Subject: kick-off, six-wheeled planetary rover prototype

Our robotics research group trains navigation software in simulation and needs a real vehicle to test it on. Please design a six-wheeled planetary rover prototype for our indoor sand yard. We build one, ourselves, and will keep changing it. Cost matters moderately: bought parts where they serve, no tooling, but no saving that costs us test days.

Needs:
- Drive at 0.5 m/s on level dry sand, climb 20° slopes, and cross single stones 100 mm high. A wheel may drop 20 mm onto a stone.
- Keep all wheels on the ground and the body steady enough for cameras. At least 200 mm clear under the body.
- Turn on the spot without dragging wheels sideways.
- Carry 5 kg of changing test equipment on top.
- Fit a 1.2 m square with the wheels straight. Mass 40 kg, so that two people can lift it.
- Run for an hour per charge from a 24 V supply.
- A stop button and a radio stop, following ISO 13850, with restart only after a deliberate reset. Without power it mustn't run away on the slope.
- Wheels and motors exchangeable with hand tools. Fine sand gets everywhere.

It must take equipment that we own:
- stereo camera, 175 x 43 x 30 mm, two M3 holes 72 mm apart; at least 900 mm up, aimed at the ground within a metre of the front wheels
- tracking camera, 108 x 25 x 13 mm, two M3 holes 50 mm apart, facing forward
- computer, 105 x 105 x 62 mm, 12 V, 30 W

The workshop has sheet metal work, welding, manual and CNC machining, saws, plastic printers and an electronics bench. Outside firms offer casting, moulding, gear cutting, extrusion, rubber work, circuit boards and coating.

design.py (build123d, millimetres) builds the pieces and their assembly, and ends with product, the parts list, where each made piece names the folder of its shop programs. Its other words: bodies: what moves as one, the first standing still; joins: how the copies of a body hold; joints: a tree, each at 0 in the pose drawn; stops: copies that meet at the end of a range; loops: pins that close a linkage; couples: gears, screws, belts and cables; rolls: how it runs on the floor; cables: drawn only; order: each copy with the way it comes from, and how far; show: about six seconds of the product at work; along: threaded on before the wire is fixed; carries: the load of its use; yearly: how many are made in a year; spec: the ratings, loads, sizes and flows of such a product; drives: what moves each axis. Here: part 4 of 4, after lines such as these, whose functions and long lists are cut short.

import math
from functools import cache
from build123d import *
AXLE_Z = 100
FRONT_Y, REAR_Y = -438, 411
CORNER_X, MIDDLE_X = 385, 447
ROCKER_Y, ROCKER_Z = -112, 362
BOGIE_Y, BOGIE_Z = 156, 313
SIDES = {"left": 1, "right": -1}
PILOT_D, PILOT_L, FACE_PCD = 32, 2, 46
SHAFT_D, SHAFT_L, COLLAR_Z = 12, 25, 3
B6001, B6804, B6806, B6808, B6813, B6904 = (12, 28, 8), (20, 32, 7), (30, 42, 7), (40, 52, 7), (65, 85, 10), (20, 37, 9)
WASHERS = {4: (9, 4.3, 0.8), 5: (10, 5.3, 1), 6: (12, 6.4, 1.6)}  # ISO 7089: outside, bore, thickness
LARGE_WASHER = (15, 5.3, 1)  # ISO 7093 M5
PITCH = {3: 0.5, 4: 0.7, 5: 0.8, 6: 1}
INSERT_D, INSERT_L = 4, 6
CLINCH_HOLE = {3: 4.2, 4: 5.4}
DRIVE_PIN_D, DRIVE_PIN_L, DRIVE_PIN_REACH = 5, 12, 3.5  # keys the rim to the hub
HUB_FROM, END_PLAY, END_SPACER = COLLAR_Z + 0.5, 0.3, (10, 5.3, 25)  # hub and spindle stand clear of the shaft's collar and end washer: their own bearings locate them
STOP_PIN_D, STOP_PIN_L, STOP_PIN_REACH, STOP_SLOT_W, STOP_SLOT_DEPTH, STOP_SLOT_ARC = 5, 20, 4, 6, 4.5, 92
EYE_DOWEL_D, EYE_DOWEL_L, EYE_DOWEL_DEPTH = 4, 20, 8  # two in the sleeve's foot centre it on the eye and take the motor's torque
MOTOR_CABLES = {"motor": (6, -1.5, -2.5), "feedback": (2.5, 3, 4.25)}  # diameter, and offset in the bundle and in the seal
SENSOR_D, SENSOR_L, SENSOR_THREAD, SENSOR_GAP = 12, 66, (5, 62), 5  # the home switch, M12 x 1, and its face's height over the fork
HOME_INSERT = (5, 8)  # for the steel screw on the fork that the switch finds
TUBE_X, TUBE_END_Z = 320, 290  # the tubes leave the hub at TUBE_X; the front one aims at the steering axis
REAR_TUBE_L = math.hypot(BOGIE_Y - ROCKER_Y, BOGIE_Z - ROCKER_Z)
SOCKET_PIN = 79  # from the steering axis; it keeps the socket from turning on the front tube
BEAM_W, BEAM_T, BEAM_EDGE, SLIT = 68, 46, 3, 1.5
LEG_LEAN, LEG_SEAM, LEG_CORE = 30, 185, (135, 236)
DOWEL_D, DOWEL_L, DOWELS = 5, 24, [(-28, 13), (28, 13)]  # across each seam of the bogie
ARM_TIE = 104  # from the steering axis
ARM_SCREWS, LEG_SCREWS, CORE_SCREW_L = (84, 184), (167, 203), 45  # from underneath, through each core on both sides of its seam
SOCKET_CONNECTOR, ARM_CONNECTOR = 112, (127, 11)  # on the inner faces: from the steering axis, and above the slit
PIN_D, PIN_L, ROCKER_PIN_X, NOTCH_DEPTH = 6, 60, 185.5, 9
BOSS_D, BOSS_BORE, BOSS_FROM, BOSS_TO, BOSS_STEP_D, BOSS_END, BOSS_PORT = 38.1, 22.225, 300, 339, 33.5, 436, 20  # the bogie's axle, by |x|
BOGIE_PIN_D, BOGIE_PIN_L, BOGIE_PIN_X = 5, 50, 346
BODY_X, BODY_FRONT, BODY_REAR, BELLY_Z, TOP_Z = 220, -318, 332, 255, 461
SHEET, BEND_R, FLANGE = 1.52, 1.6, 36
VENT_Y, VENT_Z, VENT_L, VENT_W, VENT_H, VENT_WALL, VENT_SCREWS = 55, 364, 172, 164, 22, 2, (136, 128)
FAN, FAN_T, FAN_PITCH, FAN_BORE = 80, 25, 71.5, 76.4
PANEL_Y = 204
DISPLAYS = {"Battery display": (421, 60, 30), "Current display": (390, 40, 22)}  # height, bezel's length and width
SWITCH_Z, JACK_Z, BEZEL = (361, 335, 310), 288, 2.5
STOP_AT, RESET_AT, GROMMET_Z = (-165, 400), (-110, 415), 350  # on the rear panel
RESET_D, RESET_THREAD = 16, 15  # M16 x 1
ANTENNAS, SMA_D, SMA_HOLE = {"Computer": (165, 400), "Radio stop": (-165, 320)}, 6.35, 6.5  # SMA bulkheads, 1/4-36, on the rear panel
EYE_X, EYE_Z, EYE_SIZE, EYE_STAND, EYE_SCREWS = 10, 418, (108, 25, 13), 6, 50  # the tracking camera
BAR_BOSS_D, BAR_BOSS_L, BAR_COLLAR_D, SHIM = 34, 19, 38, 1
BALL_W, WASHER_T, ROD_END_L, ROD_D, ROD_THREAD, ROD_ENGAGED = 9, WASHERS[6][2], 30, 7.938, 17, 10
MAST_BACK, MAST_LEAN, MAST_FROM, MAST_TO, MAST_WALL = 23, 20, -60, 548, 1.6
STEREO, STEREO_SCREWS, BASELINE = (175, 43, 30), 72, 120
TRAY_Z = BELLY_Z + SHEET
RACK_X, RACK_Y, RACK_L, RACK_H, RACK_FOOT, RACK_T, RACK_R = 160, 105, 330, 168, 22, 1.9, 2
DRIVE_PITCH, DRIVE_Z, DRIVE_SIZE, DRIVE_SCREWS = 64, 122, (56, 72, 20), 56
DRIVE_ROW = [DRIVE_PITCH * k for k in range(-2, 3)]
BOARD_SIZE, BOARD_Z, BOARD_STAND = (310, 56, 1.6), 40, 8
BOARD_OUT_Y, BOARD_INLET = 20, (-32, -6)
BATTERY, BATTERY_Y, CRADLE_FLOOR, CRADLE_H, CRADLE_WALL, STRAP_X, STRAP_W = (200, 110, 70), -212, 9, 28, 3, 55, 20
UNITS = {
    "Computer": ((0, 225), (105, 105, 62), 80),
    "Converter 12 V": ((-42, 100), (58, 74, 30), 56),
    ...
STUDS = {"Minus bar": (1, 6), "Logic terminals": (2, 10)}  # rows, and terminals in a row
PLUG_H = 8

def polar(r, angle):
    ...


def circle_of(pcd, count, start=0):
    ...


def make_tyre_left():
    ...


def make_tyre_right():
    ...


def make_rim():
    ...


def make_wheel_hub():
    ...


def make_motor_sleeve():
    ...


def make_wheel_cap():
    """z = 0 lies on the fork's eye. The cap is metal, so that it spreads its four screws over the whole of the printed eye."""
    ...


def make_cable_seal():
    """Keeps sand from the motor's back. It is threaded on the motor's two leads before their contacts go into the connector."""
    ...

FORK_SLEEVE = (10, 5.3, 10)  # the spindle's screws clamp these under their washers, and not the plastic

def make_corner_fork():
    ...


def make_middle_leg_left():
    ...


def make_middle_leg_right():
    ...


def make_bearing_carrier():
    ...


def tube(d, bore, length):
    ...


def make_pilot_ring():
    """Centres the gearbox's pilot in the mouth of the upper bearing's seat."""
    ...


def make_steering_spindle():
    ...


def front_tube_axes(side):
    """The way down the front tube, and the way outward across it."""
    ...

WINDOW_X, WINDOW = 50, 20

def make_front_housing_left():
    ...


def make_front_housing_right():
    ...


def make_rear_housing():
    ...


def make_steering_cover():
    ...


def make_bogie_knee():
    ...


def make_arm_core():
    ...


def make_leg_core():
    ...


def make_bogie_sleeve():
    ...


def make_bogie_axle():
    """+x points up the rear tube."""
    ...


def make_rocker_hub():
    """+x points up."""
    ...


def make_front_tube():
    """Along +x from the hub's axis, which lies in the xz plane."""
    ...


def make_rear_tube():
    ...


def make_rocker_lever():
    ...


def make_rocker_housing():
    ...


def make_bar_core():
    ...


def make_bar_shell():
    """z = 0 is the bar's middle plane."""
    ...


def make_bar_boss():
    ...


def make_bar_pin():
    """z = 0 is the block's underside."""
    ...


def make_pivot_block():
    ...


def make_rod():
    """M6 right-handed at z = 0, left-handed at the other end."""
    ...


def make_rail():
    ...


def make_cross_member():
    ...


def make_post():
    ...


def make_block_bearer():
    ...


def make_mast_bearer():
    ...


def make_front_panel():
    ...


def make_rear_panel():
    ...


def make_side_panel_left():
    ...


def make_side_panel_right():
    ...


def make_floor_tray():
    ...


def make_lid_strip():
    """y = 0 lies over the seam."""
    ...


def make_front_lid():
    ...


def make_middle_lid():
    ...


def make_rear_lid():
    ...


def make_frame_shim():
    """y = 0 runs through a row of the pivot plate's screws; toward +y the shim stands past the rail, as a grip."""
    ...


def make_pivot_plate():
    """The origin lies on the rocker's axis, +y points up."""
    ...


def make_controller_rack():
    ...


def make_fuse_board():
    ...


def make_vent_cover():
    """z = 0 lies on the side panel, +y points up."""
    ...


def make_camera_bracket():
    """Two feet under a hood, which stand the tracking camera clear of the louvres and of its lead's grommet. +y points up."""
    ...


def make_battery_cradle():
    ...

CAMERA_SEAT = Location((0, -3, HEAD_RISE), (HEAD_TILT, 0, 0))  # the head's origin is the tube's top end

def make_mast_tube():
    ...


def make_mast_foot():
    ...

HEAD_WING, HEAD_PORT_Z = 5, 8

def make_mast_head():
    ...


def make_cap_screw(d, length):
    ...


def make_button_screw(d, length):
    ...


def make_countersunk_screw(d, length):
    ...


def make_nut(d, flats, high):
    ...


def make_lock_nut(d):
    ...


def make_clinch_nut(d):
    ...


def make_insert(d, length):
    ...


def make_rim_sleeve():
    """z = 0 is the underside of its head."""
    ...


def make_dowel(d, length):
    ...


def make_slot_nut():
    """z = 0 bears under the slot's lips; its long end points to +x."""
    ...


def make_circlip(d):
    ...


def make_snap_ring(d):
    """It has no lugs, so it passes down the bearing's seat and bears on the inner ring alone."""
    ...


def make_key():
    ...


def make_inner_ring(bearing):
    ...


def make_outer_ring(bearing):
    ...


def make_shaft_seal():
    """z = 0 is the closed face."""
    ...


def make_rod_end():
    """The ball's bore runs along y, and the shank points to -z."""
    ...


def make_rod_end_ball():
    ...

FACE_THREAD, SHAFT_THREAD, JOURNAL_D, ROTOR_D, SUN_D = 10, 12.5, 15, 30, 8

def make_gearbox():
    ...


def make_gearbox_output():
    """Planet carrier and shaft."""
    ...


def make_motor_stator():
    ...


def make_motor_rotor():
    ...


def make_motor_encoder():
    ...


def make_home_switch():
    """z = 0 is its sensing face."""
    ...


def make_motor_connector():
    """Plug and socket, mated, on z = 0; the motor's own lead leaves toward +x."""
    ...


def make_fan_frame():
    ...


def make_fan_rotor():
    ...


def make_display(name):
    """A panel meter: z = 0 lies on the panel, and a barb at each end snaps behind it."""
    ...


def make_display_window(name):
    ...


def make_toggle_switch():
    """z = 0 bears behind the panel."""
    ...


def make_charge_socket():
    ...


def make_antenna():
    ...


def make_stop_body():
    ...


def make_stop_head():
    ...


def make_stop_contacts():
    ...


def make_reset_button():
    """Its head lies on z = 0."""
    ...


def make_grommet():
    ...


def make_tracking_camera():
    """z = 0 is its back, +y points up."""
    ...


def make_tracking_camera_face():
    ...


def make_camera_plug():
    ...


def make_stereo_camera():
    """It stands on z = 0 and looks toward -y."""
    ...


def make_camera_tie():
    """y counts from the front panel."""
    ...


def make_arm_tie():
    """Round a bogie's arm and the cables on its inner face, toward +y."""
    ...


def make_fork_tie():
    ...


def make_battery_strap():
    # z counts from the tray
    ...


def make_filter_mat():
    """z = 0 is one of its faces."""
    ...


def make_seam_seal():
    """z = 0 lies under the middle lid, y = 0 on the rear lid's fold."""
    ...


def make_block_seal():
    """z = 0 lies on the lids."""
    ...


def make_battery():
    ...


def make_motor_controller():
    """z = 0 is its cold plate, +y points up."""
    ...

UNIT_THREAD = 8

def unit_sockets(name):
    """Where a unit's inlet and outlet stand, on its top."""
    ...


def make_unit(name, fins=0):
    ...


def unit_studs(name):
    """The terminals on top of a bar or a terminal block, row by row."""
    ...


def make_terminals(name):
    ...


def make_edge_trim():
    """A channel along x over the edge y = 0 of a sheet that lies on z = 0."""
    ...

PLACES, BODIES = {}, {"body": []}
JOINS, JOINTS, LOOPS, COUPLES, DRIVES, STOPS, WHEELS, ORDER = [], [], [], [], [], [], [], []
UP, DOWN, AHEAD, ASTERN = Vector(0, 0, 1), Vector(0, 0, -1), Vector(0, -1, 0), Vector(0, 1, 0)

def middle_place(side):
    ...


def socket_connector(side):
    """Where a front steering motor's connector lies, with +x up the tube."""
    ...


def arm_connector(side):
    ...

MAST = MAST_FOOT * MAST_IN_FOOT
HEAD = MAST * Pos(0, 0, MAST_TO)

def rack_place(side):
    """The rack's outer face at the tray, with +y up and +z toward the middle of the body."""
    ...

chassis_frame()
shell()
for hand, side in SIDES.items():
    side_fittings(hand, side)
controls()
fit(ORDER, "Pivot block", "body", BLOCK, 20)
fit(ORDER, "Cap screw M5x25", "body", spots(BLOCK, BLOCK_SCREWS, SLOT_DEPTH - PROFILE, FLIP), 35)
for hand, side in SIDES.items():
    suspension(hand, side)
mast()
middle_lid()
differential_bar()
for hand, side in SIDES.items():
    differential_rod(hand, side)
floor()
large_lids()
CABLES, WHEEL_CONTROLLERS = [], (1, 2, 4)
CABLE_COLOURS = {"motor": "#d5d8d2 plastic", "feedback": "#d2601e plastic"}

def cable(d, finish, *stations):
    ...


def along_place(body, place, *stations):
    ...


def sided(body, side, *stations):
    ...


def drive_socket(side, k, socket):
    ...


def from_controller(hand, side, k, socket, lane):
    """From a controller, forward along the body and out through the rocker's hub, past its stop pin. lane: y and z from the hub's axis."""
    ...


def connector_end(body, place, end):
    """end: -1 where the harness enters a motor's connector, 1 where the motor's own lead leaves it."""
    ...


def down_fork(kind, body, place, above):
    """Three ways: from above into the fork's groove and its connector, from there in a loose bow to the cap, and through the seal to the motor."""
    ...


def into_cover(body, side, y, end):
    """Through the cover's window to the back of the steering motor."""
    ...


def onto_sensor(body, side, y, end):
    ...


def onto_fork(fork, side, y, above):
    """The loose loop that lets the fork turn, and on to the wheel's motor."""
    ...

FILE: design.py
def front_run(hand, side, across):
    """Down the front tube, past the cross pin, and out of the socket's window. across: outward and up from the tube's axis."""
    along, outward = front_tube_axes(side)
    up = outward.cross(-along) * side
    hub, end = Vector(side * TUBE_X, ROCKER_Y, ROCKER_Z), Vector(side * CORNER_X, FRONT_Y, TUBE_END_Z)
    shift, rocker = outward * across[0] + up * across[1], hand + " rocker"
    window = end - along * (WINDOW_X - 0.6 * across[0]) + up * across[1] - outward * 26
    return [(rocker, hub + along * 28 + shift, along), *[(rocker, end - along * (SOCKET_PIN + d) + shift, along) for d in (21, -15)], (rocker, window, -outward)]


def rear_run(hand, side, across):
    """Down the rear tube, and out of the inner end of the bogie's axle."""
    along = Vector(0, BOGIE_Y - ROCKER_Y, BOGIE_Z - ROCKER_Z).normalized()
    up, hub = Vector(1, 0, 0).cross(along), Vector(TUBE_X, ROCKER_Y, ROCKER_Z)
    shift = Vector(across[0], 0, 0) + up * across[1]
    mouth = Vector(BOSS_FROM - 2, BOGIE_Y, BOGIE_Z) + along * across[0] + up * across[1]
    into_tube = (hub + along * 8 + shift - Vector(3, 0, 0), along + Vector(1, 0, 0))
    into_axle = (hub + along * (REAR_TUBE_L + across[0] - 3) + shift - Vector(3, 0, 0), along - Vector(1, 0, 0))
    return sided(hand + " rocker", side, into_tube, (hub + along * 28 + shift, along), (hub + along * (REAR_TUBE_L - 26) + shift, along), into_axle, (mouth, (-1, 0, 0)))


def beside(stations, by):
    """The same way, so far to one side."""
    shifted = []
    for body, at, way in stations:
        way = Vector(way).normalized()
        aside = ASTERN if abs(way.Y) < 0.8 else UP
        shifted.append((body, Vector(at) + (aside - way * way.dot(aside)).normalized() * by, way))
    return shifted

def harness(hand, side):
    rocker, bogie_body, wall, leg = hand + " rocker", hand + " bogie", CORNER_X - BEAM_W / 2, polar(1, 90 - LEG_LEAN)

    def along_arm(z, off=5):
        return sided(bogie_body, side, ((274, BOGIE_Y + 28, z), (0, 1, 0)), ((wall - off, BOGIE_Y + 130, z), (0, 1, 0)), ((wall - off, REAR_Y - ARM_TIE, z), (0, 1, 0)))

    on_socket, on_arm = socket_connector(side), arm_connector(side)
    front_steering = (
        along_place(rocker, on_socket, ((-46, 0, 21), (1, 0, 0))) + connector_end(rocker, on_socket, -1),
        connector_end(rocker, on_socket, 1) + sided(rocker, side, ((316, FRONT_Y + 140, 346), (-0.3, 0, 1)), ((312, FRONT_Y + 92, 402), (0.2, -1, 0.6))) + into_cover(rocker, side, FRONT_Y, -1),
        [],
    )
    front_wheel = onto_fork(f"front {hand} fork", side, FRONT_Y, sided(rocker, side, ((296, FRONT_Y + 42, 306), (-1, -0.1, 0.7)), ((266, FRONT_Y + 22, 362), (-0.2, -1, 0.1))))
    middle_wheel = down_fork("middle", bogie_body, middle_place(side), sided(bogie_body, side, ((278, BOGIE_Y - 6, BOGIE_Z - 28), (0, -0.3, -1)), ((wall - 14, leg[0] * 172, AXLE_Z + leg[1] * 172), (0.3, -leg[0], -leg[1]))))
    rear_steering = (
        along_arm(BOGIE_Z + ARM_CONNECTOR[1])[:1] + connector_end(bogie_body, on_arm, -1),
        connector_end(bogie_body, on_arm, 1) + along_arm(BOGIE_Z + ARM_CONNECTOR[1])[-1:] + sided(bogie_body, side, ((318, REAR_Y - 62, 380), (0, 0.2, 1))) + into_cover(bogie_body, side, REAR_Y, 1),
        [],
    )
    rear_loop = sided(bogie_body, side, ((300, REAR_Y - 68, 304), (-1, 0.1, 0.1)), ((246, REAR_Y - 34, 318), (0, 1, 0.25)), ((274, REAR_Y - 2, 322), (1, 0.15, -0.3)))  # it stays slack at the steering's rear stop
    rear_wheel = onto_fork(f"rear {hand} fork", side, REAR_Y, along_arm(BOGIE_Z - 12) + rear_loop)
    # for each controller: the tube, the lanes of its two cables in the hub and in the tube, their way outside to the connector, from there to the motor, and through a wheel's seal
    motors = (
        (front_run, ((-5, 8), (-1, 12.5)), ((6.5, 3.3), (-5, 4)), front_steering),
        (front_run, ((-5, -8), (-1, -12.5)), ((6.5, -3.3), (-5, -4)), front_wheel),
        (rear_run, ((3, -7.5), (5, -12.5)), ((-1, -5.5), (-5.5, -3)), middle_wheel),
        (rear_run, ((3, 7.5), (5, 12.5)), ((-1, 5.5), (-5.5, 3)), rear_steering),
        (rear_run, ((9.5, -7), (-11, -6)), ((5, -2), (-1.5, 0)), rear_wheel),
    )
    for k, (run, hub_lanes, tube_lanes, (outside, own_lead, sealed)) in enumerate(motors):
        for (socket, (d, aside, in_seal)), in_hub, in_tube in zip(MOTOR_CABLES.items(), hub_lanes, tube_lanes):
            cable(d, CABLE_COLOURS[socket], *from_controller(hand, side, k, socket, in_hub), *run(hand, side, in_tube), *beside(outside, aside))
            cable(d, CABLE_COLOURS[socket], *beside(own_lead, aside), *beside(sealed, in_seal))

    loop = sided(rocker, side, ((334, FRONT_Y + 36, 322), (0, -1, 1)))
    cable(3, "black plastic", *from_controller(hand, side, 0, "sensor", (-11, 6)), *front_run(hand, side, (-5.5, 0)), *loop, *onto_sensor(rocker, side, FRONT_Y, -1))
    cable(3, "black plastic", *from_controller(hand, side, 3, "sensor", (10, 6)), *rear_run(hand, side, (5, 3.5)), *along_arm(BOGIE_Z - 3, 3), *onto_sensor(bogie_body, side, REAR_Y, 1))


def lead(d, finish, start, end, *between):
    """A lead in the body from one terminal to another; each is a point and the way that it faces."""
    cable(d, finish, ("body", *start), *[("body", *station) for station in between], ("body", end[0], -Vector(end[1])))


def terminal(unit, outlet, x=0):
    return Vector(*UNITS[unit][0], TRAY_Z + PLUG_H) + Vector(unit_sockets(unit)[outlet]) + Vector(x, 0, 0), UP


def stud(unit, row, k):
    return Vector(*UNITS[unit][0], TRAY_Z + PLUG_H) + Vector(unit_studs(unit)[row][k]), UP


def board_pad(side, x, y):
    return (rack_place(side) * Pos(x, BOARD_Z + y, BOARD_STAND + BOARD_SIZE[2])).position, (-side, 0, 0)


def arch(d, finish, start, end, z):
    """A lead that rises from its terminal, crosses at height z, and comes down to the other."""
    a, b = Vector(start[0]) + Vector(start[1]) * 25, Vector(end[0]) + Vector(end[1]) * 25
    lead(d, finish, start, end, (((a.X + b.X) / 2, (a.Y + b.Y) / 2, z), (b.X - a.X, b.Y - a.Y, 0)))


def wiring():
    red, black, grey, signal, inward = "red plastic", "black plastic", "grey plastic", "#e0c020 plastic", (1, 0, 0)
    pack = Vector(0, BATTERY_Y + BATTERY[1] / 2 - 14, TRAY_Z + CRADLE_FLOOR + BATTERY[2] + PLUG_H)
    plus, minus = ([stud("Logic terminals", row, k) for k in range(STUDS["Logic terminals"][1])] for row in (0, 1))
    bar = [stud("Minus bar", 0, k) for k in range(STUDS["Minus bar"][1])]
    arch(7, red, (pack, UP), terminal("Main fuse", 0), 375)
    arch(7, black, (pack + Vector(12, 0, 0), UP), bar[0], 378)
    arch(7, red, terminal("Main fuse", 1), terminal("Contactor", 0), 352)
    arch(4, red, terminal("Contactor", 1, 14), terminal("Brake clamp", 1, 8), 350)
    arch(4, black, bar[2], terminal("Brake clamp", 1, -8), 325)
    arch(3, black, bar[3], minus[0], 320)
    for n, (hand, side) in enumerate(SIDES.items()):
        arch(6, red, terminal("Contactor", 1, 6 * side), board_pad(side, BOARD_INLET[0] + 3.6, BOARD_INLET[1]), 352)
        arch(6, black, bar[4 + n], board_pad(side, BOARD_INLET[0] - 3.6, BOARD_INLET[1]), 366)
        facing = (-side, 0, 0)
        for k, x in enumerate(DRIVE_ROW):
            socket = drive_socket(side, k, "power")
            lead(4, red, board_pad(side, -side * x, BOARD_OUT_Y), (socket, facing), (socket + Vector(-18 * side, 0, -19), UP))
        for chain, colour in (("bus", signal), ("logic", grey)):
            front, rear = (chain + " out", chain + " in")[::side]
            for k in range(len(DRIVE_ROW) - 1):
                a, b = drive_socket(side, k, rear), drive_socket(side, k + 1, front)
                lead(3, colour, (a, facing), (b, facing), ((a + b) / 2 + Vector(-14 * side, 0, 0), ASTERN))
        arch(3, grey, terminal("Stop relay", 1, 8 * side), (drive_socket(side, 4, "logic in" if side > 0 else "logic out"), facing), 362)
        for colour, y, start in ((red, VENT_Y - 2, plus[3 + n]), (black, VENT_Y + 2, minus[3 + n])):  # fan
            lead(1.8, colour, start, ((side * (BODY_X - SHEET - 12), y, VENT_Z + FAN / 2 - 0.3), UP), ((side * 90, y - 24, 420), (side, 0.5, 0.4)), ((side * RACK_X, y, 431), (side, 0, 0)))
        relays = "Brake relays " + hand
        arch(2.5, signal, terminal("Stop relay", 0, 8 + 6 * side), terminal(relays, 0, -11), 345 + 15 * side)
        for k, x in zip(WHEEL_CONTROLLERS, (-9, 0, 9)):  # a coil's return and three phases each
            arch(1.8, black, terminal(relays, 0, 3 + 0.8 * x), (drive_socket(side, k, "brake"), facing), 352)
            socket, onto = drive_socket(side, k, "motor") + Vector(0, 7, 0), terminal(relays, 1, x)
            lead(4, CABLE_COLOURS["motor"], (socket, facing), onto, ((onto[0].X, (socket.Y + onto[0].Y) / 2, 355), (0, onto[0].Y - socket.Y, -90)))
    arch(3, signal, terminal("Computer", 0, 30), (drive_socket(1, 4, "bus in"), (-1, 0, 0)), 372)
    lead(3, signal, (drive_socket(1, 0, "bus out"), (-1, 0, 0)), (drive_socket(-1, 0, "bus in"), inward))

    def over_rack(d, finish, start, y, z, deep):
        """Over the right rack to the back of a control on the side panel."""
        x = SHEET + deep - BODY_X
        lead(d, finish, start, ((x, y, z), inward), ((-90, (start[0].Y + y) / 2, 410), (-0.5, (y - start[0].Y) / 300, 0.4)), ((-RACK_X, y, 431), (-1, 0, 0)), ((-178, y, max(z + 14, 412) if z > 400 else z + 16), DOWN))

    switched = ((terminal("Main fuse", 1, -6), plus[0]), (terminal("Converter 12 V", 1, -12), terminal("Computer", 0, -30)), (plus[7],))
    for z, ends in zip(SWITCH_Z, switched):
        for start, dy in zip(ends, (4.7, 0)):
            over_rack(2.5, red, start, PANEL_Y + dy, z, 13)
    for colour, row, y in ((red, plus, PANEL_Y - 12), (black, minus, PANEL_Y - 6)):
        lead(1.8, colour, row[5], ((18 - BODY_X, y, 427), inward), ((-90, 80, 415), (-0.5, 0.8, 0.4)), ((-RACK_X, y, 430), (-1, 0, 0)))
        over_rack(1.8, colour, row[6], y, DISPLAYS["Current display"][0], 16.5)
    over_rack(2.5, signal, bar[1], PANEL_Y + 12, DISPLAYS["Current display"][0], 16.5)  # from the shunt
    arch(4, red, (pack + Vector(-12, 0, 0), UP), terminal("Charge fuse", 0), 372)
    over_rack(4, red, terminal("Charge fuse", 1), PANEL_Y, JACK_Z, 11.5)
    for k, converter in enumerate(("Converter 12 V", "Converter 5 V"), 1):
        arch(2.5, red, plus[k], terminal(converter, 0, -8), 300 + 30 * k)
        arch(2.5, black, minus[k], terminal(converter, 0, 8), 305 + 30 * k)
    arch(2.5, black, terminal("Contactor", 0, 13), minus[7], 345)  # the coil's return
    arch(2.5, black, terminal("Converter 12 V", 1, 8), terminal("Computer", 0, -15), 352)
    arch(3, red, terminal("Converter 5 V", 1), terminal("Radio stop", 1, 8), 360)

    contact = Vector(STOP_AT[0], BODY_REAR - 47, STOP_AT[1])
    lead(2.5, signal, ((SHEET + 13 - BODY_X, PANEL_Y, SWITCH_Z[2]), inward), (contact + Vector(-5, 0, -12), AHEAD), ((-184, PANEL_Y + 20, SWITCH_Z[2] + 14), (0, 1, 1)))
    lead(2.5, signal, (contact + Vector(-5, 0, 12), AHEAD), terminal("Radio stop", 1, -8), ((-174, 250, 428), (0.3, -1, 0.4)), ((-150, 225, 432), (1, -1, 0)), ((-70, 60, 400), (0, -1, -0.2)))
    arch(2.5, signal, terminal("Radio stop", 0), terminal("Stop relay", 0, -15), 352)
    arch(2.5, signal, terminal("Stop relay", 0, 8), terminal("Contactor", 0, -13), 348)
    arch(2.5, red, plus[8], terminal("Stop relay", 0, -10), 340)
    arch(2.5, black, minus[8], terminal("Stop relay", 0, -5), 336)
    lead(3, grey, ((RESET_AT[0], BODY_REAR - 33, RESET_AT[1]), AHEAD), terminal("Stop relay", 1), ((-95, 266, 380), (0.3, -0.3, -1)))

    wlan, radio = (((x, BODY_REAR - 14, z), AHEAD) for x, z in ANTENNAS.values())
    lead(1.8, black, wlan, terminal("Computer", 1, 25), ((110, 292, 390), (-1, 0, -0.2)))
    lead(1.8, black, radio, terminal("Radio stop", 1), ((-120, 292, 322), (1, -0.6, 0)), ((-92, 120, 330), AHEAD))

    plug, behind = Vector(EYE_X - EYE_SIZE[0] / 2 - 20, BODY_FRONT - EYE_STAND - EYE_SIZE[2] / 2, EYE_Z), BODY_FRONT - 4
    loop = (((-135, BODY_FRONT - 20, 420), (-1, 0, -0.2)), ((-162, BODY_FRONT - 18, 394), DOWN), ((-130, BODY_FRONT - 12, 374), (1, 0.05, 0)), ((-78, BODY_FRONT - 10, 392), (1, 0.1, 0.5)))
    inside = (((-40, behind, 408), (1, 0, 0.2)), ((-10, behind, 410), (1, 0, 0.2)), ((EYE_X + 1, BODY_FRONT - 1, EYE_Z - 2), (1, 0.9, 0.3)), ((EYE_X + 6, BODY_FRONT + 24, EYE_Z), ASTERN), ((-20, -150, 415), ASTERN), ((-10, 130, 385), (0, 1, -0.2)))
    lead(3.5, "#2a7fc8 plastic", (plug, (-1, 0, 0)), terminal("Computer", 0, 0), *loop, *inside)

    back = along_place("body", HEAD * CAMERA_SEAT, ((0, STEREO[1] / 2, STEREO[2] / 2), ASTERN), ((0, STEREO[1] / 2 + 22, -2), DOWN))
    tube_run = along_place("body", MAST, ((0, 24, MAST_TO + HEAD_PORT_Z), AHEAD), ((0, 7, MAST_TO - 8), (0, -0.15, -1)), ((0, 7, MAST_TO - 40), DOWN), ((0, 7, MAST_FROM + 14), DOWN), ((0, 2, MAST_FROM - 16), DOWN))
    cable(4, black, *back, *tube_run, ("body", (0, BODY_REAR + 14, GROMMET_Z), AHEAD), ("body", (0, BODY_REAR - 14, GROMMET_Z + 1), (0, -1, 0.1)), ("body", (0, 285, 358), AHEAD), ("body", terminal("Computer", 1)[0], DOWN))


for hand, side in SIDES.items():
    harness(hand, side)
wiring()


def copies(piece, shape):
    return [place * shape for place in PLACES[piece]]


if __name__ == "__main__":
    assembly = Compound(children=[
        *copies("Tyre left", make_tyre_left()),  # Tyre left
        *copies("Tyre right", make_tyre_right()),  # Tyre right
        *copies("Rim", make_rim()),  # Rim
        *copies("Wheel hub", make_wheel_hub()),  # Wheel hub
        *copies("Motor sleeve", make_motor_sleeve()),  # Motor sleeve
        *copies("Wheel cap", make_wheel_cap()),  # Wheel cap
        *copies("Corner fork", make_corner_fork()),  # Corner fork
        *copies("Middle leg left", make_middle_leg_left()),  # Middle leg left
        *copies("Middle leg right", make_middle_leg_right()),  # Middle leg right
        *copies("Bearing carrier", make_bearing_carrier()),  # Bearing carrier
        *copies("Pilot ring", make_pilot_ring()),  # Pilot ring
        *copies("Steering spindle", make_steering_spindle()),  # Steering spindle
        *copies("Front housing left", make_front_housing_left()),  # Front housing left
        *copies("Front housing right", make_front_housing_right()),  # Front housing right
        *copies("Rear housing", make_rear_housing()),  # Rear housing
        *copies("Steering cover", make_steering_cover()),  # Steering cover
        *copies("Bogie knee", make_bogie_knee()),  # Bogie knee
        *copies("Arm core", make_arm_core()),  # Arm core
        *copies("Leg core", make_leg_core()),  # Leg core
        *copies("Bogie sleeve", make_bogie_sleeve()),  # Bogie sleeve
        *copies("Bogie axle", make_bogie_axle()),  # Bogie axle
        *copies("Rocker hub", make_rocker_hub()),  # Rocker hub
        *copies("Front tube", make_front_tube()),  # Front tube
        *copies("Rear tube", make_rear_tube()),  # Rear tube
        *copies("Rocker lever", make_rocker_lever()),  # Rocker lever
        *copies("Rocker housing", make_rocker_housing()),  # Rocker housing
        *copies("Bar core", make_bar_core()),  # Bar core
        *copies("Bar shell", make_bar_shell()),  # Bar shell
        *copies("Bar boss", make_bar_boss()),  # Bar boss
        *copies("Bar pin", make_bar_pin()),  # Bar pin
        *copies("Pivot block", make_pivot_block()),  # Pivot block
        *copies("Rod", make_rod()),  # Rod
        *copies("Rail", make_rail()),  # Rail
        *copies("Cross member", make_cross_member()),  # Cross member
        *copies("Post", make_post()),  # Post
        *copies("Block bearer", make_block_bearer()),  # Block bearer
        *copies("Mast bearer", make_mast_bearer()),  # Mast bearer
        *copies("Front panel", make_front_panel()),  # Front panel
        *copies("Rear panel", make_rear_panel()),  # Rear panel
        *copies("Side panel left", make_side_panel_left()),  # Side panel left
        *copies("Side panel right", make_side_panel_right()),  # Side panel right
        *copies("Floor tray", make_floor_tray()),  # Floor tray
        *copies("Front lid", make_front_lid()),  # Front lid
        *copies("Middle lid", make_middle_lid()),  # Middle lid
        *copies("Rear lid", make_rear_lid()),  # Rear lid
        *copies("Lid strip", make_lid_strip()),  # Lid strip
        *copies("Pivot plate", make_pivot_plate()),  # Pivot plate
        *copies("Frame shim", make_frame_shim()),  # Frame shim
        *copies("Controller rack", make_controller_rack()),  # Controller rack
        *copies("Fuse board", make_fuse_board()),  # Fuse board
        *copies("Vent cover", make_vent_cover()),  # Vent cover
        *copies("Camera bracket", make_camera_bracket()),  # Camera bracket
        *copies("Battery cradle", make_battery_cradle()),  # Battery cradle
        *copies("Mast tube", make_mast_tube()),  # Mast tube
        *copies("Mast foot", make_mast_foot()),  # Mast foot
        *copies("Mast head", make_mast_head()),  # Mast head
        *copies("Cable seal", make_cable_seal()),  # Cable seal
        *copies("Gearbox", make_gearbox()),  # Gearbox
        *copies("Gearbox output", make_gearbox_output()),  # Gearbox output
        *copies("Motor stator", make_motor_stator()),  # Motor stator
        *copies("Motor rotor", make_motor_rotor()),  # Motor rotor
        *copies("Motor encoder", make_motor_encoder()),  # Motor encoder
        *copies("Parallel key", make_key()),  # Parallel key
        *copies("Shaft seal", make_shaft_seal()),  # Shaft seal
        *copies("Shaft end washer", tube(*LARGE_WASHER)),  # Shaft end washer
        *copies("Shaft end spacer", tube(*END_SPACER)),  # Shaft end spacer
        *copies("Fork washer", tube(*LARGE_WASHER)),  # Fork washer
        *copies("Fork sleeve", tube(*FORK_SLEEVE)),  # Fork sleeve
        *copies("Rim sleeve", make_rim_sleeve()),  # Rim sleeve
        *copies("Bearing 6001 inner ring", make_inner_ring(B6001)),  # Bearing 6001 inner ring
        *copies("Bearing 6001 outer ring", make_outer_ring(B6001)),  # Bearing 6001 outer ring
        *copies("Bearing 6804 inner ring", make_inner_ring(B6804)),  # Bearing 6804 inner ring
        *copies("Bearing 6804 outer ring", make_outer_ring(B6804)),  # Bearing 6804 outer ring
        *copies("Bearing 6806 inner ring", make_inner_ring(B6806)),  # Bearing 6806 inner ring
        *copies("Bearing 6806 outer ring", make_outer_ring(B6806)),  # Bearing 6806 outer ring
        *copies("Bearing 6808 inner ring", make_inner_ring(B6808)),  # Bearing 6808 inner ring
        *copies("Bearing 6808 outer ring", make_outer_ring(B6808)),  # Bearing 6808 outer ring
        *copies("Bearing 6813 inner ring", make_inner_ring(B6813)),  # Bearing 6813 inner ring
        *copies("Bearing 6813 outer ring", make_outer_ring(B6813)),  # Bearing 6813 outer ring
        *copies("Bearing 6904 inner ring", make_inner_ring(B6904)),  # Bearing 6904 inner ring
        *copies("Bearing 6904 outer ring", make_outer_ring(B6904)),  # Bearing 6904 outer ring
        *copies("Motor connector", make_motor_connector()),  # Motor connector
        *copies("Home switch", make_home_switch()),  # Home switch
        *copies("Home screw", make_button_screw(*HOME_INSERT)),  # Home screw
        *copies("Sensor nut", make_nut(SENSOR_D, 17, 4)),  # Sensor nut
        *copies("Steering stop pin", make_dowel(STOP_PIN_D, STOP_PIN_L)),  # Steering stop pin
        *copies("Drive pin", make_dowel(DRIVE_PIN_D, DRIVE_PIN_L)),  # Drive pin
        *copies("Sleeve dowel", make_dowel(EYE_DOWEL_D, EYE_DOWEL_L)),  # Sleeve dowel
        *copies("Seam dowel", make_dowel(DOWEL_D, DOWEL_L)),  # Seam dowel
        *copies("Bogie stop pin", make_dowel(BOGIE_PIN_D, BOGIE_PIN_L)),  # Bogie stop pin
        *copies("Cross pin", make_dowel(PIN_D, PIN_L)),  # Cross pin
        *copies("Circlip 12", make_circlip(12)),  # Circlip 12
        *copies("Circlip 30", make_snap_ring(30)),  # Circlip 30
        *copies("Circlip 40", make_snap_ring(40)),  # Circlip 40
        *copies("Shim ring", tube(18, 12.06, SHIM)),  # Shim ring
        *copies("Rod end", make_rod_end()),  # Rod end
        *copies("Rod end ball", make_rod_end_ball()),  # Rod end ball
        *copies("Rod end left-hand", make_rod_end()),  # Rod end left-hand
        *copies("Rod end ball left-hand", make_rod_end_ball()),  # Rod end ball left-hand
        *copies("Jam nut", make_nut(6, 10, 3)),  # Jam nut
        *copies("Jam nut left-hand", make_nut(6, 10, 3)),  # Jam nut left-hand
        *copies("Washer M4", tube(*WASHERS[4])),  # Washer M4
        *copies("Washer M5", tube(*WASHERS[5])),  # Washer M5
        *copies("Washer M6", tube(*WASHERS[6])),  # Washer M6
        *copies("Cap screw M3x10", make_cap_screw(3, 10)),  # Cap screw M3x10
        *copies("Cap screw M3x12", make_cap_screw(3, 12)),  # Cap screw M3x12
        *copies("Cap screw M4x35", make_cap_screw(4, 35)),  # Cap screw M4x35
        *copies("Cap screw M4x45", make_cap_screw(4, 45)),  # Cap screw M4x45
        *copies("Cap screw M5x12", make_cap_screw(5, 12)),  # Cap screw M5x12
        *copies("Cap screw M5x16", make_cap_screw(5, 16)),  # Cap screw M5x16
        *copies("Cap screw M5x18", make_cap_screw(5, 18)),  # Cap screw M5x18
        *copies("Cap screw M5x25", make_cap_screw(5, 25)),  # Cap screw M5x25
        *copies("Cap screw M5x35", make_cap_screw(5, 35)),  # Cap screw M5x35
        *copies("Cap screw M6x30", make_cap_screw(6, 30)),  # Cap screw M6x30
        *copies("Button screw M3x6", make_button_screw(3, 6)),  # Button screw M3x6
        *copies("Button screw M3x8", make_button_screw(3, 8)),  # Button screw M3x8
        *copies("Button screw M3x12", make_button_screw(3, 12)),  # Button screw M3x12
        *copies("Button screw M3x25", make_button_screw(3, 25)),  # Button screw M3x25
        *copies("Button screw M4x6", make_button_screw(4, 6)),  # Button screw M4x6
        *copies("Button screw M4x8", make_button_screw(4, 8)),  # Button screw M4x8
        *copies("Button screw M4x14", make_button_screw(4, 14)),  # Button screw M4x14
        *copies("Button screw M4x16", make_button_screw(4, 16)),  # Button screw M4x16
        *copies("Button screw M4x35", make_button_screw(4, 35)),  # Button screw M4x35
        *copies("Button screw M5x14", make_button_screw(5, 14)),  # Button screw M5x14
        *copies("Button screw M5x45", make_button_screw(5, CORE_SCREW_L)),  # Button screw M5x45
        *copies("Button screw M5x50", make_button_screw(5, 50)),  # Button screw M5x50
        *copies("Countersunk screw M3x10", make_countersunk_screw(3, 10)),  # Countersunk screw M3x10
        *copies("Lock nut M3", make_lock_nut(3)),  # Lock nut M3
        *copies("Lock nut M4", make_lock_nut(4)),  # Lock nut M4
        *copies("Lock nut M5", make_lock_nut(5)),  # Lock nut M5
        *copies("Lock nut M6", make_lock_nut(6)),  # Lock nut M6
        *copies("Clinch nut M3", make_clinch_nut(3)),  # Clinch nut M3
        *copies("Clinch nut M4", make_clinch_nut(4)),  # Clinch nut M4
        *copies("Standoff M3x8", tube(CLINCH_HOLE[3], 3, BOARD_STAND)),  # Standoff M3x8
        *copies("Insert M3", make_insert(3, INSERT_L)),  # Insert M3
        *copies("Insert M5", make_insert(*HOME_INSERT)),  # Insert M5
        *copies("Slot nut", make_slot_nut()),  # Slot nut
        *copies("Fan frame", make_fan_frame()),  # Fan frame
        *copies("Fan rotor", make_fan_rotor()),  # Fan rotor
        *copies("Battery display", make_display("Battery display")),  # Battery display
        *copies("Battery display window", make_display_window("Battery display")),  # Battery display window
        *copies("Current display", make_display("Current display")),  # Current display
        *copies("Current display window", make_display_window("Current display")),  # Current display window
        *copies("Toggle switch", make_toggle_switch()),  # Toggle switch
        *copies("Switch nut", make_nut(6, 8, 2)),  # Switch nut
        *copies("Charge socket", make_charge_socket()),  # Charge socket
        *copies("Socket nut", make_nut(8, 11, 2)),  # Socket nut
        *copies("Stop button body", make_stop_body()),  # Stop button body
        *copies("Stop button head", make_stop_head()),  # Stop button head
        *copies("Stop button nut", tube(29, 22, 6)),  # Stop button nut
        *copies("Stop button contacts", make_stop_contacts()),  # Stop button contacts
        *copies("Reset button", make_reset_button()),  # Reset button
        *copies("Reset button nut", make_nut(RESET_D, 18, 3)),  # Reset button nut
        *copies("Antenna", make_antenna()),  # Antenna
        *copies("Antenna nut", make_nut(SMA_D, 8, 2)),  # Antenna nut
        *copies("Grommet", make_grommet()),  # Grommet
        *copies("Tracking camera", make_tracking_camera()),  # Tracking camera
        *copies("Tracking camera face", make_tracking_camera_face()),  # Tracking camera face
        *copies("Tracking camera plug", make_camera_plug()),  # Tracking camera plug
        *copies("Camera tie", make_camera_tie()),  # Camera tie
        *copies("Arm tie", make_arm_tie()),  # Arm tie
        *copies("Fork tie", make_fork_tie()),  # Fork tie
        *copies("Stereo camera", make_stereo_camera()),  # Stereo camera
        *copies("Battery", make_battery()),  # Battery
        *copies("Battery strap", make_battery_strap()),  # Battery strap
        *copies("Motor controller", make_motor_controller()),  # Motor controller
        *copies("Computer", make_unit("Computer", fins=12)),  # Computer
        *copies("Converter 12 V", make_unit("Converter 12 V", fins=8)),  # Converter 12 V
        *copies("Converter 5 V", make_unit("Converter 5 V", fins=6)),  # Converter 5 V
        *copies("Contactor", make_unit("Contactor")),  # Contactor
        *copies("Main fuse", make_unit("Main fuse")),  # Main fuse
        *copies("Brake clamp", make_unit("Brake clamp", fins=6)),  # Brake clamp
        *copies("Radio stop", make_unit("Radio stop")),  # Radio stop
        *copies("Minus bar", make_terminals("Minus bar")),  # Minus bar
        *copies("Logic terminals", make_terminals("Logic terminals")),  # Logic terminals
        *copies("Charge fuse", make_unit("Charge fuse")),  # Charge fuse
        *copies("Brake relays left", make_unit("Brake relays left")),  # Brake relays left
        *copies("Brake relays right", make_unit("Brake relays right")),  # Brake relays right
        *copies("Stop relay", make_unit("Stop relay")),  # Stop relay
        *copies("Edge trim", make_edge_trim()),  # Edge trim
        *copies("Filter mat", make_filter_mat()),  # Filter mat
        *copies("Seam seal", make_seam_seal()),  # Seam seal
        *copies("Block seal", make_block_seal()),  # Block seal
    ])


# ================================================================ product
def made(folder, material, finish):
    return {"folder": folder, "material": material, "finish": finish}


def bought(name, material, finish, grams, **more):
    return {"bought": name, "material": material, "finish": finish, "grams": grams, **more}


def stainless(name):
    return {"bought": name, "finish": "stainless steel"}


def thread(d, pitch, start, length, male=True):
    return {"male": male, "d": d, "pitch": pitch, "from": list(start), "to": [start[0], start[1], start[2] + length]}


def tapped(d, start, length):
    return thread(d, PITCH[d], start, length, False)


def on_tray(piece, name, finish, grams):
    return bought(name, "aluminium", finish, grams, threads=[tapped(4, (0, s * UNITS[piece][2] / 2, 0), UNIT_THREAD) for s in (1, -1)])


BAR, PLATE, EXTRUDED = "aluminium 6061-T6", "aluminium 5052-H32", "aluminium 6063-T6"
PRINTED, PAINTED, LID, BRIGHT, BLACK = "#4d565a plastic", "#4a5456 paint", "#6b706c paint", "aluminium", "black plastic"
LEFT = {"hand": "left"}
GEARED_MOTOR = "planetary gear motor 56 mm, brushless 24 V 84 W 5 A, gearbox 70:1, 13.5 N m, with Hall sensors, encoder and winding thermistor"
BRAKE_RELAYS = "relay module with three relays, each with a coil 24 V 0.8 W, release delayed 0.1 s, and two normally closed contacts 16 A 30 V"
ROD_END, LEFT_ROD_END = "female rod end M6, bore 6, 6.8 kN", "female rod end M6, left-hand, bore 6, 6.8 kN"
AXIAL_FAN = "axial fan 80 x 80 x 25 with closed corners, 24 V 2 W, 64 m3/h"
VOLTMETER, AMMETER = "snap-in LED battery meter 60 x 30, 24 V", "snap-in LED current meter 40 x 22, 24 V"
STOP_BUTTON = "latching mushroom stop button for a 22 mm hole, 2 NC, 24 V 3 A"
TRACKING_CAMERA = "tracking camera 108 x 25 x 13 with USB 3 plug, 5 V 1.5 W"

# for a turn on the spot each corner wheel stands square to its line to the middle
SPOT_TURN = {f"{end} {hand} steering": round(math.degrees(math.atan(y / (side * CORNER_X)))) for end, y in (("front", FRONT_Y), ("rear", REAR_Y)) for hand, side in SIDES.items()}

product = {
    "name": "Six-wheeled planetary rover prototype",
    "yearly": 1,
    "pieces": {
        "Tyre left": made("tyre_left", "resin", "black rubber"),
        "Tyre right": made("tyre_right", "resin", "black rubber"),
        "Rim": made("rim", "PETG", PRINTED),
        "Wheel hub": made("wheel_hub", "aluminium 7075-T6", BRIGHT),
        "Motor sleeve": made("motor_sleeve", BAR, "black anodised aluminium"),
        "Wheel cap": made("wheel_cap", BAR, PAINTED),
        "Corner fork": made("corner_fork", "PETG", PRINTED),
        "Middle leg left": made("middle_leg_left", "PETG", PRINTED),
        "Middle leg right": made("middle_leg_right", "PETG", PRINTED),
        "Bearing carrier": made("bearing_carrier", BAR, BRIGHT),
        "Pilot ring": made("pilot_ring", BAR, BRIGHT),
        "Steering spindle": made("steering_spindle", "aluminium 7075-T6", BRIGHT),
        "Front housing left": made("front_housing_left", "PETG", PRINTED),
        "Front housing right": made("front_housing_right", "PETG", PRINTED),
        "Rear housing": made("rear_housing", "PETG", PRINTED),
        "Steering cover": made("steering_cover", "PETG", PRINTED),
        "Bogie knee": made("bogie_knee", "PETG", PRINTED),
        "Arm core": made("arm_core", BAR, BRIGHT),
        "Leg core": made("leg_core", BAR, BRIGHT),
        "Bogie sleeve": made("bogie_sleeve", BAR, BRIGHT),
        "Bogie axle": made("bogie_axle", BAR, BRIGHT),
        "Rocker hub": made("rocker_hub", BAR, BRIGHT),
        "Front tube": made("front_tube", BAR, BRIGHT),
        "Rear tube": made("rear_tube", BAR, BRIGHT),
        "Rocker lever": made("rocker_lever", PLATE, BRIGHT),
        "Rocker housing": made("rocker_housing", BAR, PAINTED),
        "Bar core": made("bar_core", PLATE, BRIGHT),
        "Bar shell": made("bar_shell", "PETG", PRINTED),
        "Bar boss": made("bar_boss", BAR, BRIGHT),
        "Bar pin": made("bar_pin", "stainless steel 303", "stainless steel"),
        "Pivot block": made("pivot_block", BAR, PAINTED),
        "Rod": made("rod", "stainless steel 303", "stainless steel"),
        "Rail": made("rail", EXTRUDED, BRIGHT),
        "Cross member": made("cross_member", EXTRUDED, BRIGHT),
        "Post": made("post", EXTRUDED, BRIGHT),
        "Block bearer": made("block_bearer", EXTRUDED, BRIGHT),
        "Mast bearer": made("mast_bearer", EXTRUDED, BRIGHT),
        "Front panel": made("front_panel", PLATE, PAINTED),
        "Rear panel": made("rear_panel", PLATE, PAINTED),
        "Side panel left": made("side_panel_left", PLATE, PAINTED),
        "Side panel right": made("side_panel_right", PLATE, PAINTED),
        "Floor tray": made("floor_tray", PLATE, PAINTED),
        "Front lid": made("front_lid", PLATE, LID),
        "Middle lid": made("middle_lid", PLATE, LID),
        "Rear lid": made("rear_lid", PLATE, LID),
        "Lid strip": made("lid_strip", PLATE, BRIGHT),
        "Pivot plate": made("pivot_plate", PLATE, PAINTED),
        "Frame shim": made("frame_shim", PLATE, BRIGHT),
        "Controller rack": made("controller_rack", PLATE, BRIGHT),
        "Fuse board": made("fuse_board", "FR4", "green"),
        "Vent cover": made("vent_cover", "PETG", PRINTED),
        "Camera bracket": made("camera_bracket", "PETG", BLACK),
        "Battery cradle": made("battery_cradle", "PETG", PRINTED),
        "Mast tube": made("mast_tube", BAR, BRIGHT),
        "Mast foot": made("mast_foot", "PETG", PRINTED),
        "Mast head": made("mast_head", "PETG", BLACK),
        "Cable seal": made("cable_seal", "rubber EPDM", "black rubber"),
        "Gearbox": bought(GEARED_MOTOR, "steel", "zinc steel", 330, threads=[tapped(5, (x, y, 0), -FACE_THREAD) for x, y in circle_of(FACE_PCD, 4, 45)]),
        "Gearbox output": bought(GEARED_MOTOR, "steel", "bright steel", 270, threads=[tapped(5, (0, 0, SHAFT_L), -SHAFT_THREAD)]),
        "Motor stator": bought(GEARED_MOTOR, "steel", "black paint", 400),
        "Motor rotor": bought(GEARED_MOTOR, "steel", "bright steel", 130),
        "Motor encoder": bought(GEARED_MOTOR, "PBT", BLACK, 15),
        "Parallel key": bought("parallel key DIN6885 A 4 x 4 x 16, steel C45", "steel C45", "bright steel", 1.9),
        "Shaft seal": bought("rotary shaft seal 22 x 35 x 7, type A, nbr", "rubber", "black rubber", 9),
        "Shaft end washer": bought("large or penny washer ISO7093 M5, 15 x 1, zinc steel", "mild steel", "zinc steel", 1.2),
        "Shaft end spacer": bought("aluminium round spacer M5 x 25, plain, outside 10", "aluminium", BRIGHT, 3.8),
        "Fork washer": bought("large or penny washer ISO7093 M5, 15 x 1, stainless A2", "stainless steel", "stainless steel", 1.2),
        "Fork sleeve": bought("aluminium round spacer M5 x 10, plain, outside 10", "aluminium", BRIGHT, 1.5),
        "Rim sleeve": bought("headed compression limiter for M5, aluminium, 8 x 5.5 x 5, head 11 x 1", "aluminium", BRIGHT, 0.55),
        "Bearing 6001 inner ring": {"bought": "BEARING 6001"},
        "Bearing 6001 outer ring": {"bought": "BEARING 6001"},
        "Bearing 6804 inner ring": {"bought": "BEARING 6804"},
        "Bearing 6804 outer ring": {"bought": "BEARING 6804"},
        "Bearing 6806 inner ring": bought("deep groove ball bearing 6806-2RS, 30 x 42 x 7", "bearing steel", "bright steel", 9),
        "Bearing 6806 outer ring": bought("deep groove ball bearing 6806-2RS, 30 x 42 x 7", "bearing steel", "bright steel", 17),
        "Bearing 6808 inner ring": bought("deep groove ball bearing 6808-2RS, 40 x 52 x 7", "bearing steel", "bright steel", 12),
        "Bearing 6808 outer ring": bought("deep groove ball bearing 6808-2RS, 40 x 52 x 7", "bearing steel", "bright steel", 21),
        "Bearing 6813 inner ring": bought("deep groove ball bearing 6813-2RS, 65 x 85 x 10", "bearing steel", "bright steel", 45),
        "Bearing 6813 outer ring": bought("deep groove ball bearing 6813-2RS, 65 x 85 x 10", "bearing steel", "bright steel", 81),
        "Bearing 6904 inner ring": bought("deep groove ball bearing 6904-2RS, 20 x 37 x 9", "bearing steel", "bright steel", 12),
        "Bearing 6904 outer ring": bought("deep groove ball bearing 6904-2RS, 20 x 37 x 9", "bearing steel", "bright steel", 25),
        "Motor connector": bought("keyed in-line connector with latch, plug and socket, 3 crimp contacts 30 V 10 A and 9 for signals", "pa66", "white plastic", 5),
        "Home switch": bought("inductive proximity switch M12 x 1, 66 long, range 4 mm, 24 V 0.2 W, IP67", "brass", "nickel plated", 24, threads=[thread(SENSOR_D, 1, (0, 0, SENSOR_THREAD[0]), SENSOR_THREAD[1] - SENSOR_THREAD[0])]),
        "Home screw": {"bought": "ISO7380 M5x8", "finish": "zinc steel"},
        "Sensor nut": bought("panel nut M12 x 1, 17 across flats", "brass", "nickel plated", 4.4, threads=[thread(SENSOR_D, 1, (0, 0, 0), 4, False)]),
        "Steering stop pin": {"bought": "ISO2338 5x20"},
        "Drive pin": {"bought": "ISO2338 5x12"},
        "Sleeve dowel": {"bought": "ISO2338 4x20"},
        "Seam dowel": {"bought": "ISO2338 5x24"},
        "Bogie stop pin": bought("hardened dowel pin 5 m6 x 50, steel, ISO 8734", "bearing steel", "bright steel", 7.7),
        "Cross pin": bought("hardened dowel pin 6 m6 x 60, steel, ISO 8734", "bearing steel", "bright steel", 13.3),
        "Circlip 12": bought("shaft circlip DIN 471 12 x 1, groove 11.5 x 1.1", "spring steel", "blackened spring steel", 0.5),

        "Circlip 30": bought("shaft snap ring without lugs SW 30 x 1.5, groove 29 x 1.6", "spring steel", "blackened spring steel", 2.6),
        "Circlip 40": bought("shaft snap ring without lugs SW 40 x 1.5, groove 38.5 x 1.6", "spring steel", "blackened spring steel", 3.4),
        "Shim ring": bought("shim ring 12 x 18 x 1, steel, DIN 988", "steel strip, cold rolled", "steel", 1.1),
        "Rod end": bought(ROD_END, "zinc steel", "zinc steel", 19.6, threads=[tapped(6, (0, 0, -ROD_END_L), 12)]),
        "Rod end ball": bought(ROD_END, "bearing steel", "chrome", 5.4),
        "Rod end left-hand": bought(LEFT_ROD_END, "zinc steel", "zinc steel", 19.6, threads=[tapped(6, (0, 0, -ROD_END_L), 12) | LEFT]),
        "Rod end ball left-hand": bought(LEFT_ROD_END, "bearing steel", "chrome", 5.4),
        "Jam nut": {"bought": "ISO4035 M6"},
        "Jam nut left-hand": bought("thin nut DIN 439 M6, left-hand", "mild steel", "zinc steel", 1.4, threads=[tapped(6, (0, 0, 0), 3) | LEFT]),
        "Washer M4": stainless("ISO7089 M4"),
        "Washer M5": stainless("ISO7089 M5"),
        "Washer M6": stainless("ISO7089 M6"),
        "Cap screw M3x10": stainless("ISO4762 M3x10"),
        "Cap screw M3x12": stainless("ISO4762 M3x12"),
        "Cap screw M4x35": stainless("ISO4762 M4x35"),
        "Cap screw M4x45": stainless("ISO4762 M4x45"),
        "Cap screw M5x12": stainless("ISO4762 M5x12"),
        "Cap screw M5x16": stainless("ISO4762 M5x16"),
        "Cap screw M5x18": stainless("ISO4762 M5x18"),
        "Cap screw M5x25": stainless("ISO4762 M5x25"),
        "Cap screw M5x35": stainless("ISO4762 M5x35"),
        "Cap screw M6x30": stainless("ISO4762 M6x30"),
        "Button screw M3x6": stainless("ISO7380 M3x6"),
        "Button screw M3x8": stainless("ISO7380 M3x8"),
        "Button screw M3x12": stainless("ISO7380 M3x12"),
        "Button screw M3x25": stainless("ISO7380 M3x25"),
        "Button screw M4x6": stainless("ISO7380 M4x6"),
        "Button screw M4x8": stainless("ISO7380 M4x8"),
        "Button screw M4x14": stainless("ISO7380 M4x14"),
        "Button screw M4x16": stainless("ISO7380 M4x16"),
        "Button screw M4x35": stainless("ISO7380 M4x35"),
        "Button screw M5x14": stainless("ISO7380 M5x14"),
        "Button screw M5x45": stainless("ISO7380 M5x45"),
        "Button screw M5x50": stainless("ISO7380 M5x50"),
        "Countersunk screw M3x10": stainless("ISO10642 M3x10"),
        "Lock nut M3": stainless("ISO10511 M3"),
        "Lock nut M4": stainless("ISO10511 M4"),
        "Lock nut M5": stainless("ISO7040 M5"),
        "Lock nut M6": stainless("ISO7040 M6"),
        "Clinch nut M3": {"bought": "CLINCH M3"},
        "Clinch nut M4": {"bought": "CLINCH M4"},
        "Standoff M3x8": {"bought": "STANDOFF M3x8"},
        "Insert M3": {"bought": "INSERT M3x6"},
        "Insert M5": {"bought": "INSERT M5x8"},
        "Slot nut": bought("T-slot nut for profile, slot 5, M4, drop-in with ball, steel", "mild steel", "zinc steel", 2.4, threads=[tapped(4, (0, 0, 0.8), -4.5)]),
        "Fan frame": bought(AXIAL_FAN, "pbt, glass-filled", BLACK, 43.5),
        "Fan rotor": bought(AXIAL_FAN, "pbt, glass-filled", BLACK, 30),
        "Battery display": bought(VOLTMETER, "ABS", BLACK, 24),
        "Battery display window": bought(VOLTMETER, "acrylic", "#d01818 plastic", 1),
        "Current display": bought(AMMETER, "ABS", BLACK, 12),
        "Current display window": bought(AMMETER, "acrylic", "#d01818 plastic", 1),
        "Toggle switch": bought("miniature toggle switch 6 mm, on-off, 5 A 28 V", "brass", "chrome", 4, threads=[thread(6, 0.75, (0, 0, 0.5), 8.5)]),
        "Switch nut": bought("panel nut M6 x 0.75", "brass", "nickel plated", 0.5, threads=[thread(6, 0.75, (0, 0, 0), 2, False)]),
        "Charge socket": {"bought": "JACK 5.5x2.1"},
        "Socket nut": bought("panel nut M8 x 1", "brass", "nickel plated", 0.9, threads=[thread(8, 1, (0, 0, 0), 2, False)]),
        "Stop button body": bought(STOP_BUTTON, "pa6", BLACK, 14, threads=[thread(22, 1.5, (0, 0, -0.5), -12.5)]),
        "Stop button head": bought(STOP_BUTTON, "pa6", "red plastic", 14),
        "Stop button nut": bought(STOP_BUTTON, "pa6", "grey plastic", 4, threads=[thread(22, 1.5, (0, 0, 0), 6, False)]),
        "Stop button contacts": bought(STOP_BUTTON, "pa6", "grey plastic", 28),
        "Reset button": bought("momentary push button for a 16 mm hole, 1 NO, 24 V 3 A", "stainless steel 304", "stainless steel", 16, threads=[thread(RESET_D, 1, (0, 0, 0), -RESET_THREAD)]),
        "Reset button nut": bought("panel nut M16 x 1, 18 across flats", "brass", "nickel plated", 2.4, threads=[thread(RESET_D, 1, (0, 0, 0), 3, False)]),
        "Antenna": bought("stub antenna 2.4 GHz, 48 mm, on an SMA bulkhead with its coaxial lead", "TPE", BLACK, 7, threads=[thread(SMA_D, 0.7, (0, 0, 0), -9)]),
        "Antenna nut": bought("SMA panel nut 1/4-36", "brass", "brass", 0.4, threads=[thread(SMA_D, 0.7, (0, 0, 0), 2, False)]),
        "Grommet": bought("rubber grommet for a 20 mm hole, 20 x 15, 1.5 mm panel", "rubber", "black rubber", 1.9, flexible=True),
        "Tracking camera": bought(TRACKING_CAMERA, "aluminium", BRIGHT, 50, threads=[tapped(3, (s * EYE_SCREWS / 2, 0, 0), 6) for s in (1, -1)]),
        "Tracking camera face": bought(TRACKING_CAMERA, "glass", BLACK, 5),
        "Tracking camera plug": bought(TRACKING_CAMERA, "PVC", "#2a7fc8 plastic", 4),
        "Camera tie": bought("cable tie 3.6 x 300, nylon, 180 N", "pa66", BLACK, 1, flexible=True),
        "Arm tie": bought("cable tie 3.6 x 300, nylon, 180 N", "pa66", BLACK, 1, flexible=True),
        "Fork tie": bought("cable tie 2.5 x 100, nylon, 80 N", "pa66", BLACK, 0.25, flexible=True),
        "Stereo camera": bought("stereo camera 175 x 43 x 30, 120 mm baseline, USB 3, 5 V 2 W", "aluminium", BLACK, 166, threads=[tapped(3, (s * STEREO_SCREWS / 2, 0, 0), 6.5) for s in (1, -1)]),
        "Battery": bought("lithium-ion battery 24 V 15 Ah, 60 A, with protection board and thermistor", "PVC", "#2456a8 plastic", 2300),
        "Battery strap": bought("battery strap 20 mm with buckle", "webbing", "black fabric", 14, flexible=True),
        "Motor controller": bought("brushless servo controller 24 V 10 A, CAN, with a separate logic supply, an enable input, a brake output, and Hall, encoder, thermistor and home switch inputs", "aluminium", "black paint", 85, threads=[tapped(3, (0, s * DRIVE_SCREWS / 2, 0), UNIT_THREAD) for s in (1, -1)]),
        "Computer": on_tray("Computer", "embedded computer with graphics processor, 12 V 30 W, CAN, USB 3 and WLAN", "black paint", 650),
        "Converter 12 V": on_tray("Converter 12 V", "DC converter 24 V to 12 V 5 A, fused", BRIGHT, 190),
        "Converter 5 V": on_tray("Converter 5 V", "DC converter 24 V to 5 V 5 A, fused", BRIGHT, 80),
        "Contactor": on_tray("Contactor", "DC contactor 100 A with precharge, coil 24 V 2 W", BLACK, 260),
        "Main fuse": on_tray("Main fuse", "fuse holder with 60 A fuse and a tap with 5 A fuse", BLACK, 60),
        "Brake clamp": on_tray("Brake clamp", "braking energy clamp 30 V 50 W with resistor", "gold anodised aluminium", 140),
        "Radio stop": on_tray("Radio stop", "radio stop receiver 5 V with watchdog and relay 24 V 2 A", "grey plastic", 55),
        "Minus bar": on_tray("Minus bar", "busbar 100 A with six studs and a 75 mV shunt, on an insulating base", BLACK, 90),
        "Logic terminals": on_tray("Logic terminals", "distribution terminal block, 2 poles with 10 ways each, 30 V 15 A", "grey plastic", 45),
        "Charge fuse": on_tray("Charge fuse", "blade fuse holder with 5 A fuse, 32 V", BLACK, 18),
        "Brake relays left": on_tray("Brake relays left", BRAKE_RELAYS, "#2456a8 plastic", 95),
        "Brake relays right": on_tray("Brake relays right", BRAKE_RELAYS, "#2456a8 plastic", 95),
        "Stop relay": on_tray("Stop relay", "safety relay 24 V 2 W with monitored manual reset, three normally open contacts 6 A", "#e0c020 plastic", 150),
        "Edge trim": bought("PVC edge trim for 2 mm sheet, cut to 310", "PVC", BLACK, 11, flexible=True),
        "Filter mat": bought("filter mat of polyester fleece, 5 mm, cut to 100 x 111, with hook tape", "PBT", "black fabric", 2.2),
        "Seam seal": bought("self-adhesive EPDM foam strip 6 x 8, cut to 367", "rubber EPDM", "black rubber", 2.1, flexible=True),
        "Block seal": bought("self-adhesive EPDM foam strip 7 x 4, cut to 300", "rubber EPDM", "black rubber", 1, flexible=True),
    },
    "bodies": BODIES,
    "joins": JOINS,
    "joints": JOINTS,
    "stops": STOPS,
    "loops": LOOPS,
    "couples": COUPLES,
    "drives": DRIVES,
    "rolls": {"along": [0, -1, 0], "wheels": WHEELS},
    "cables": CABLES,
    "order": ORDER,
    "carries": [{"on": ["Front lid-1", "Rear lid-1"], "newtons": 50}],
    "show": [
        {"move": {"roll": 600}, "seconds": 1.5},
        {"move": SPOT_TURN, "seconds": 0.8},
        {"move": {joint: -60 if "front" in joint else 60 for joint in SPOT_TURN}, "seconds": 0.8},
        {"move": {joint: 60 if "front" in joint else -60 for joint in SPOT_TURN}, "seconds": 1},
        {"move": dict.fromkeys(SPOT_TURN, 0), "seconds": 0.6},
        {"move": {"roll": 0}, "seconds": 1.5},
    ],
    "spec": {"size": [1030, 1050, None], "grams": 40000, "volts": 24},
}
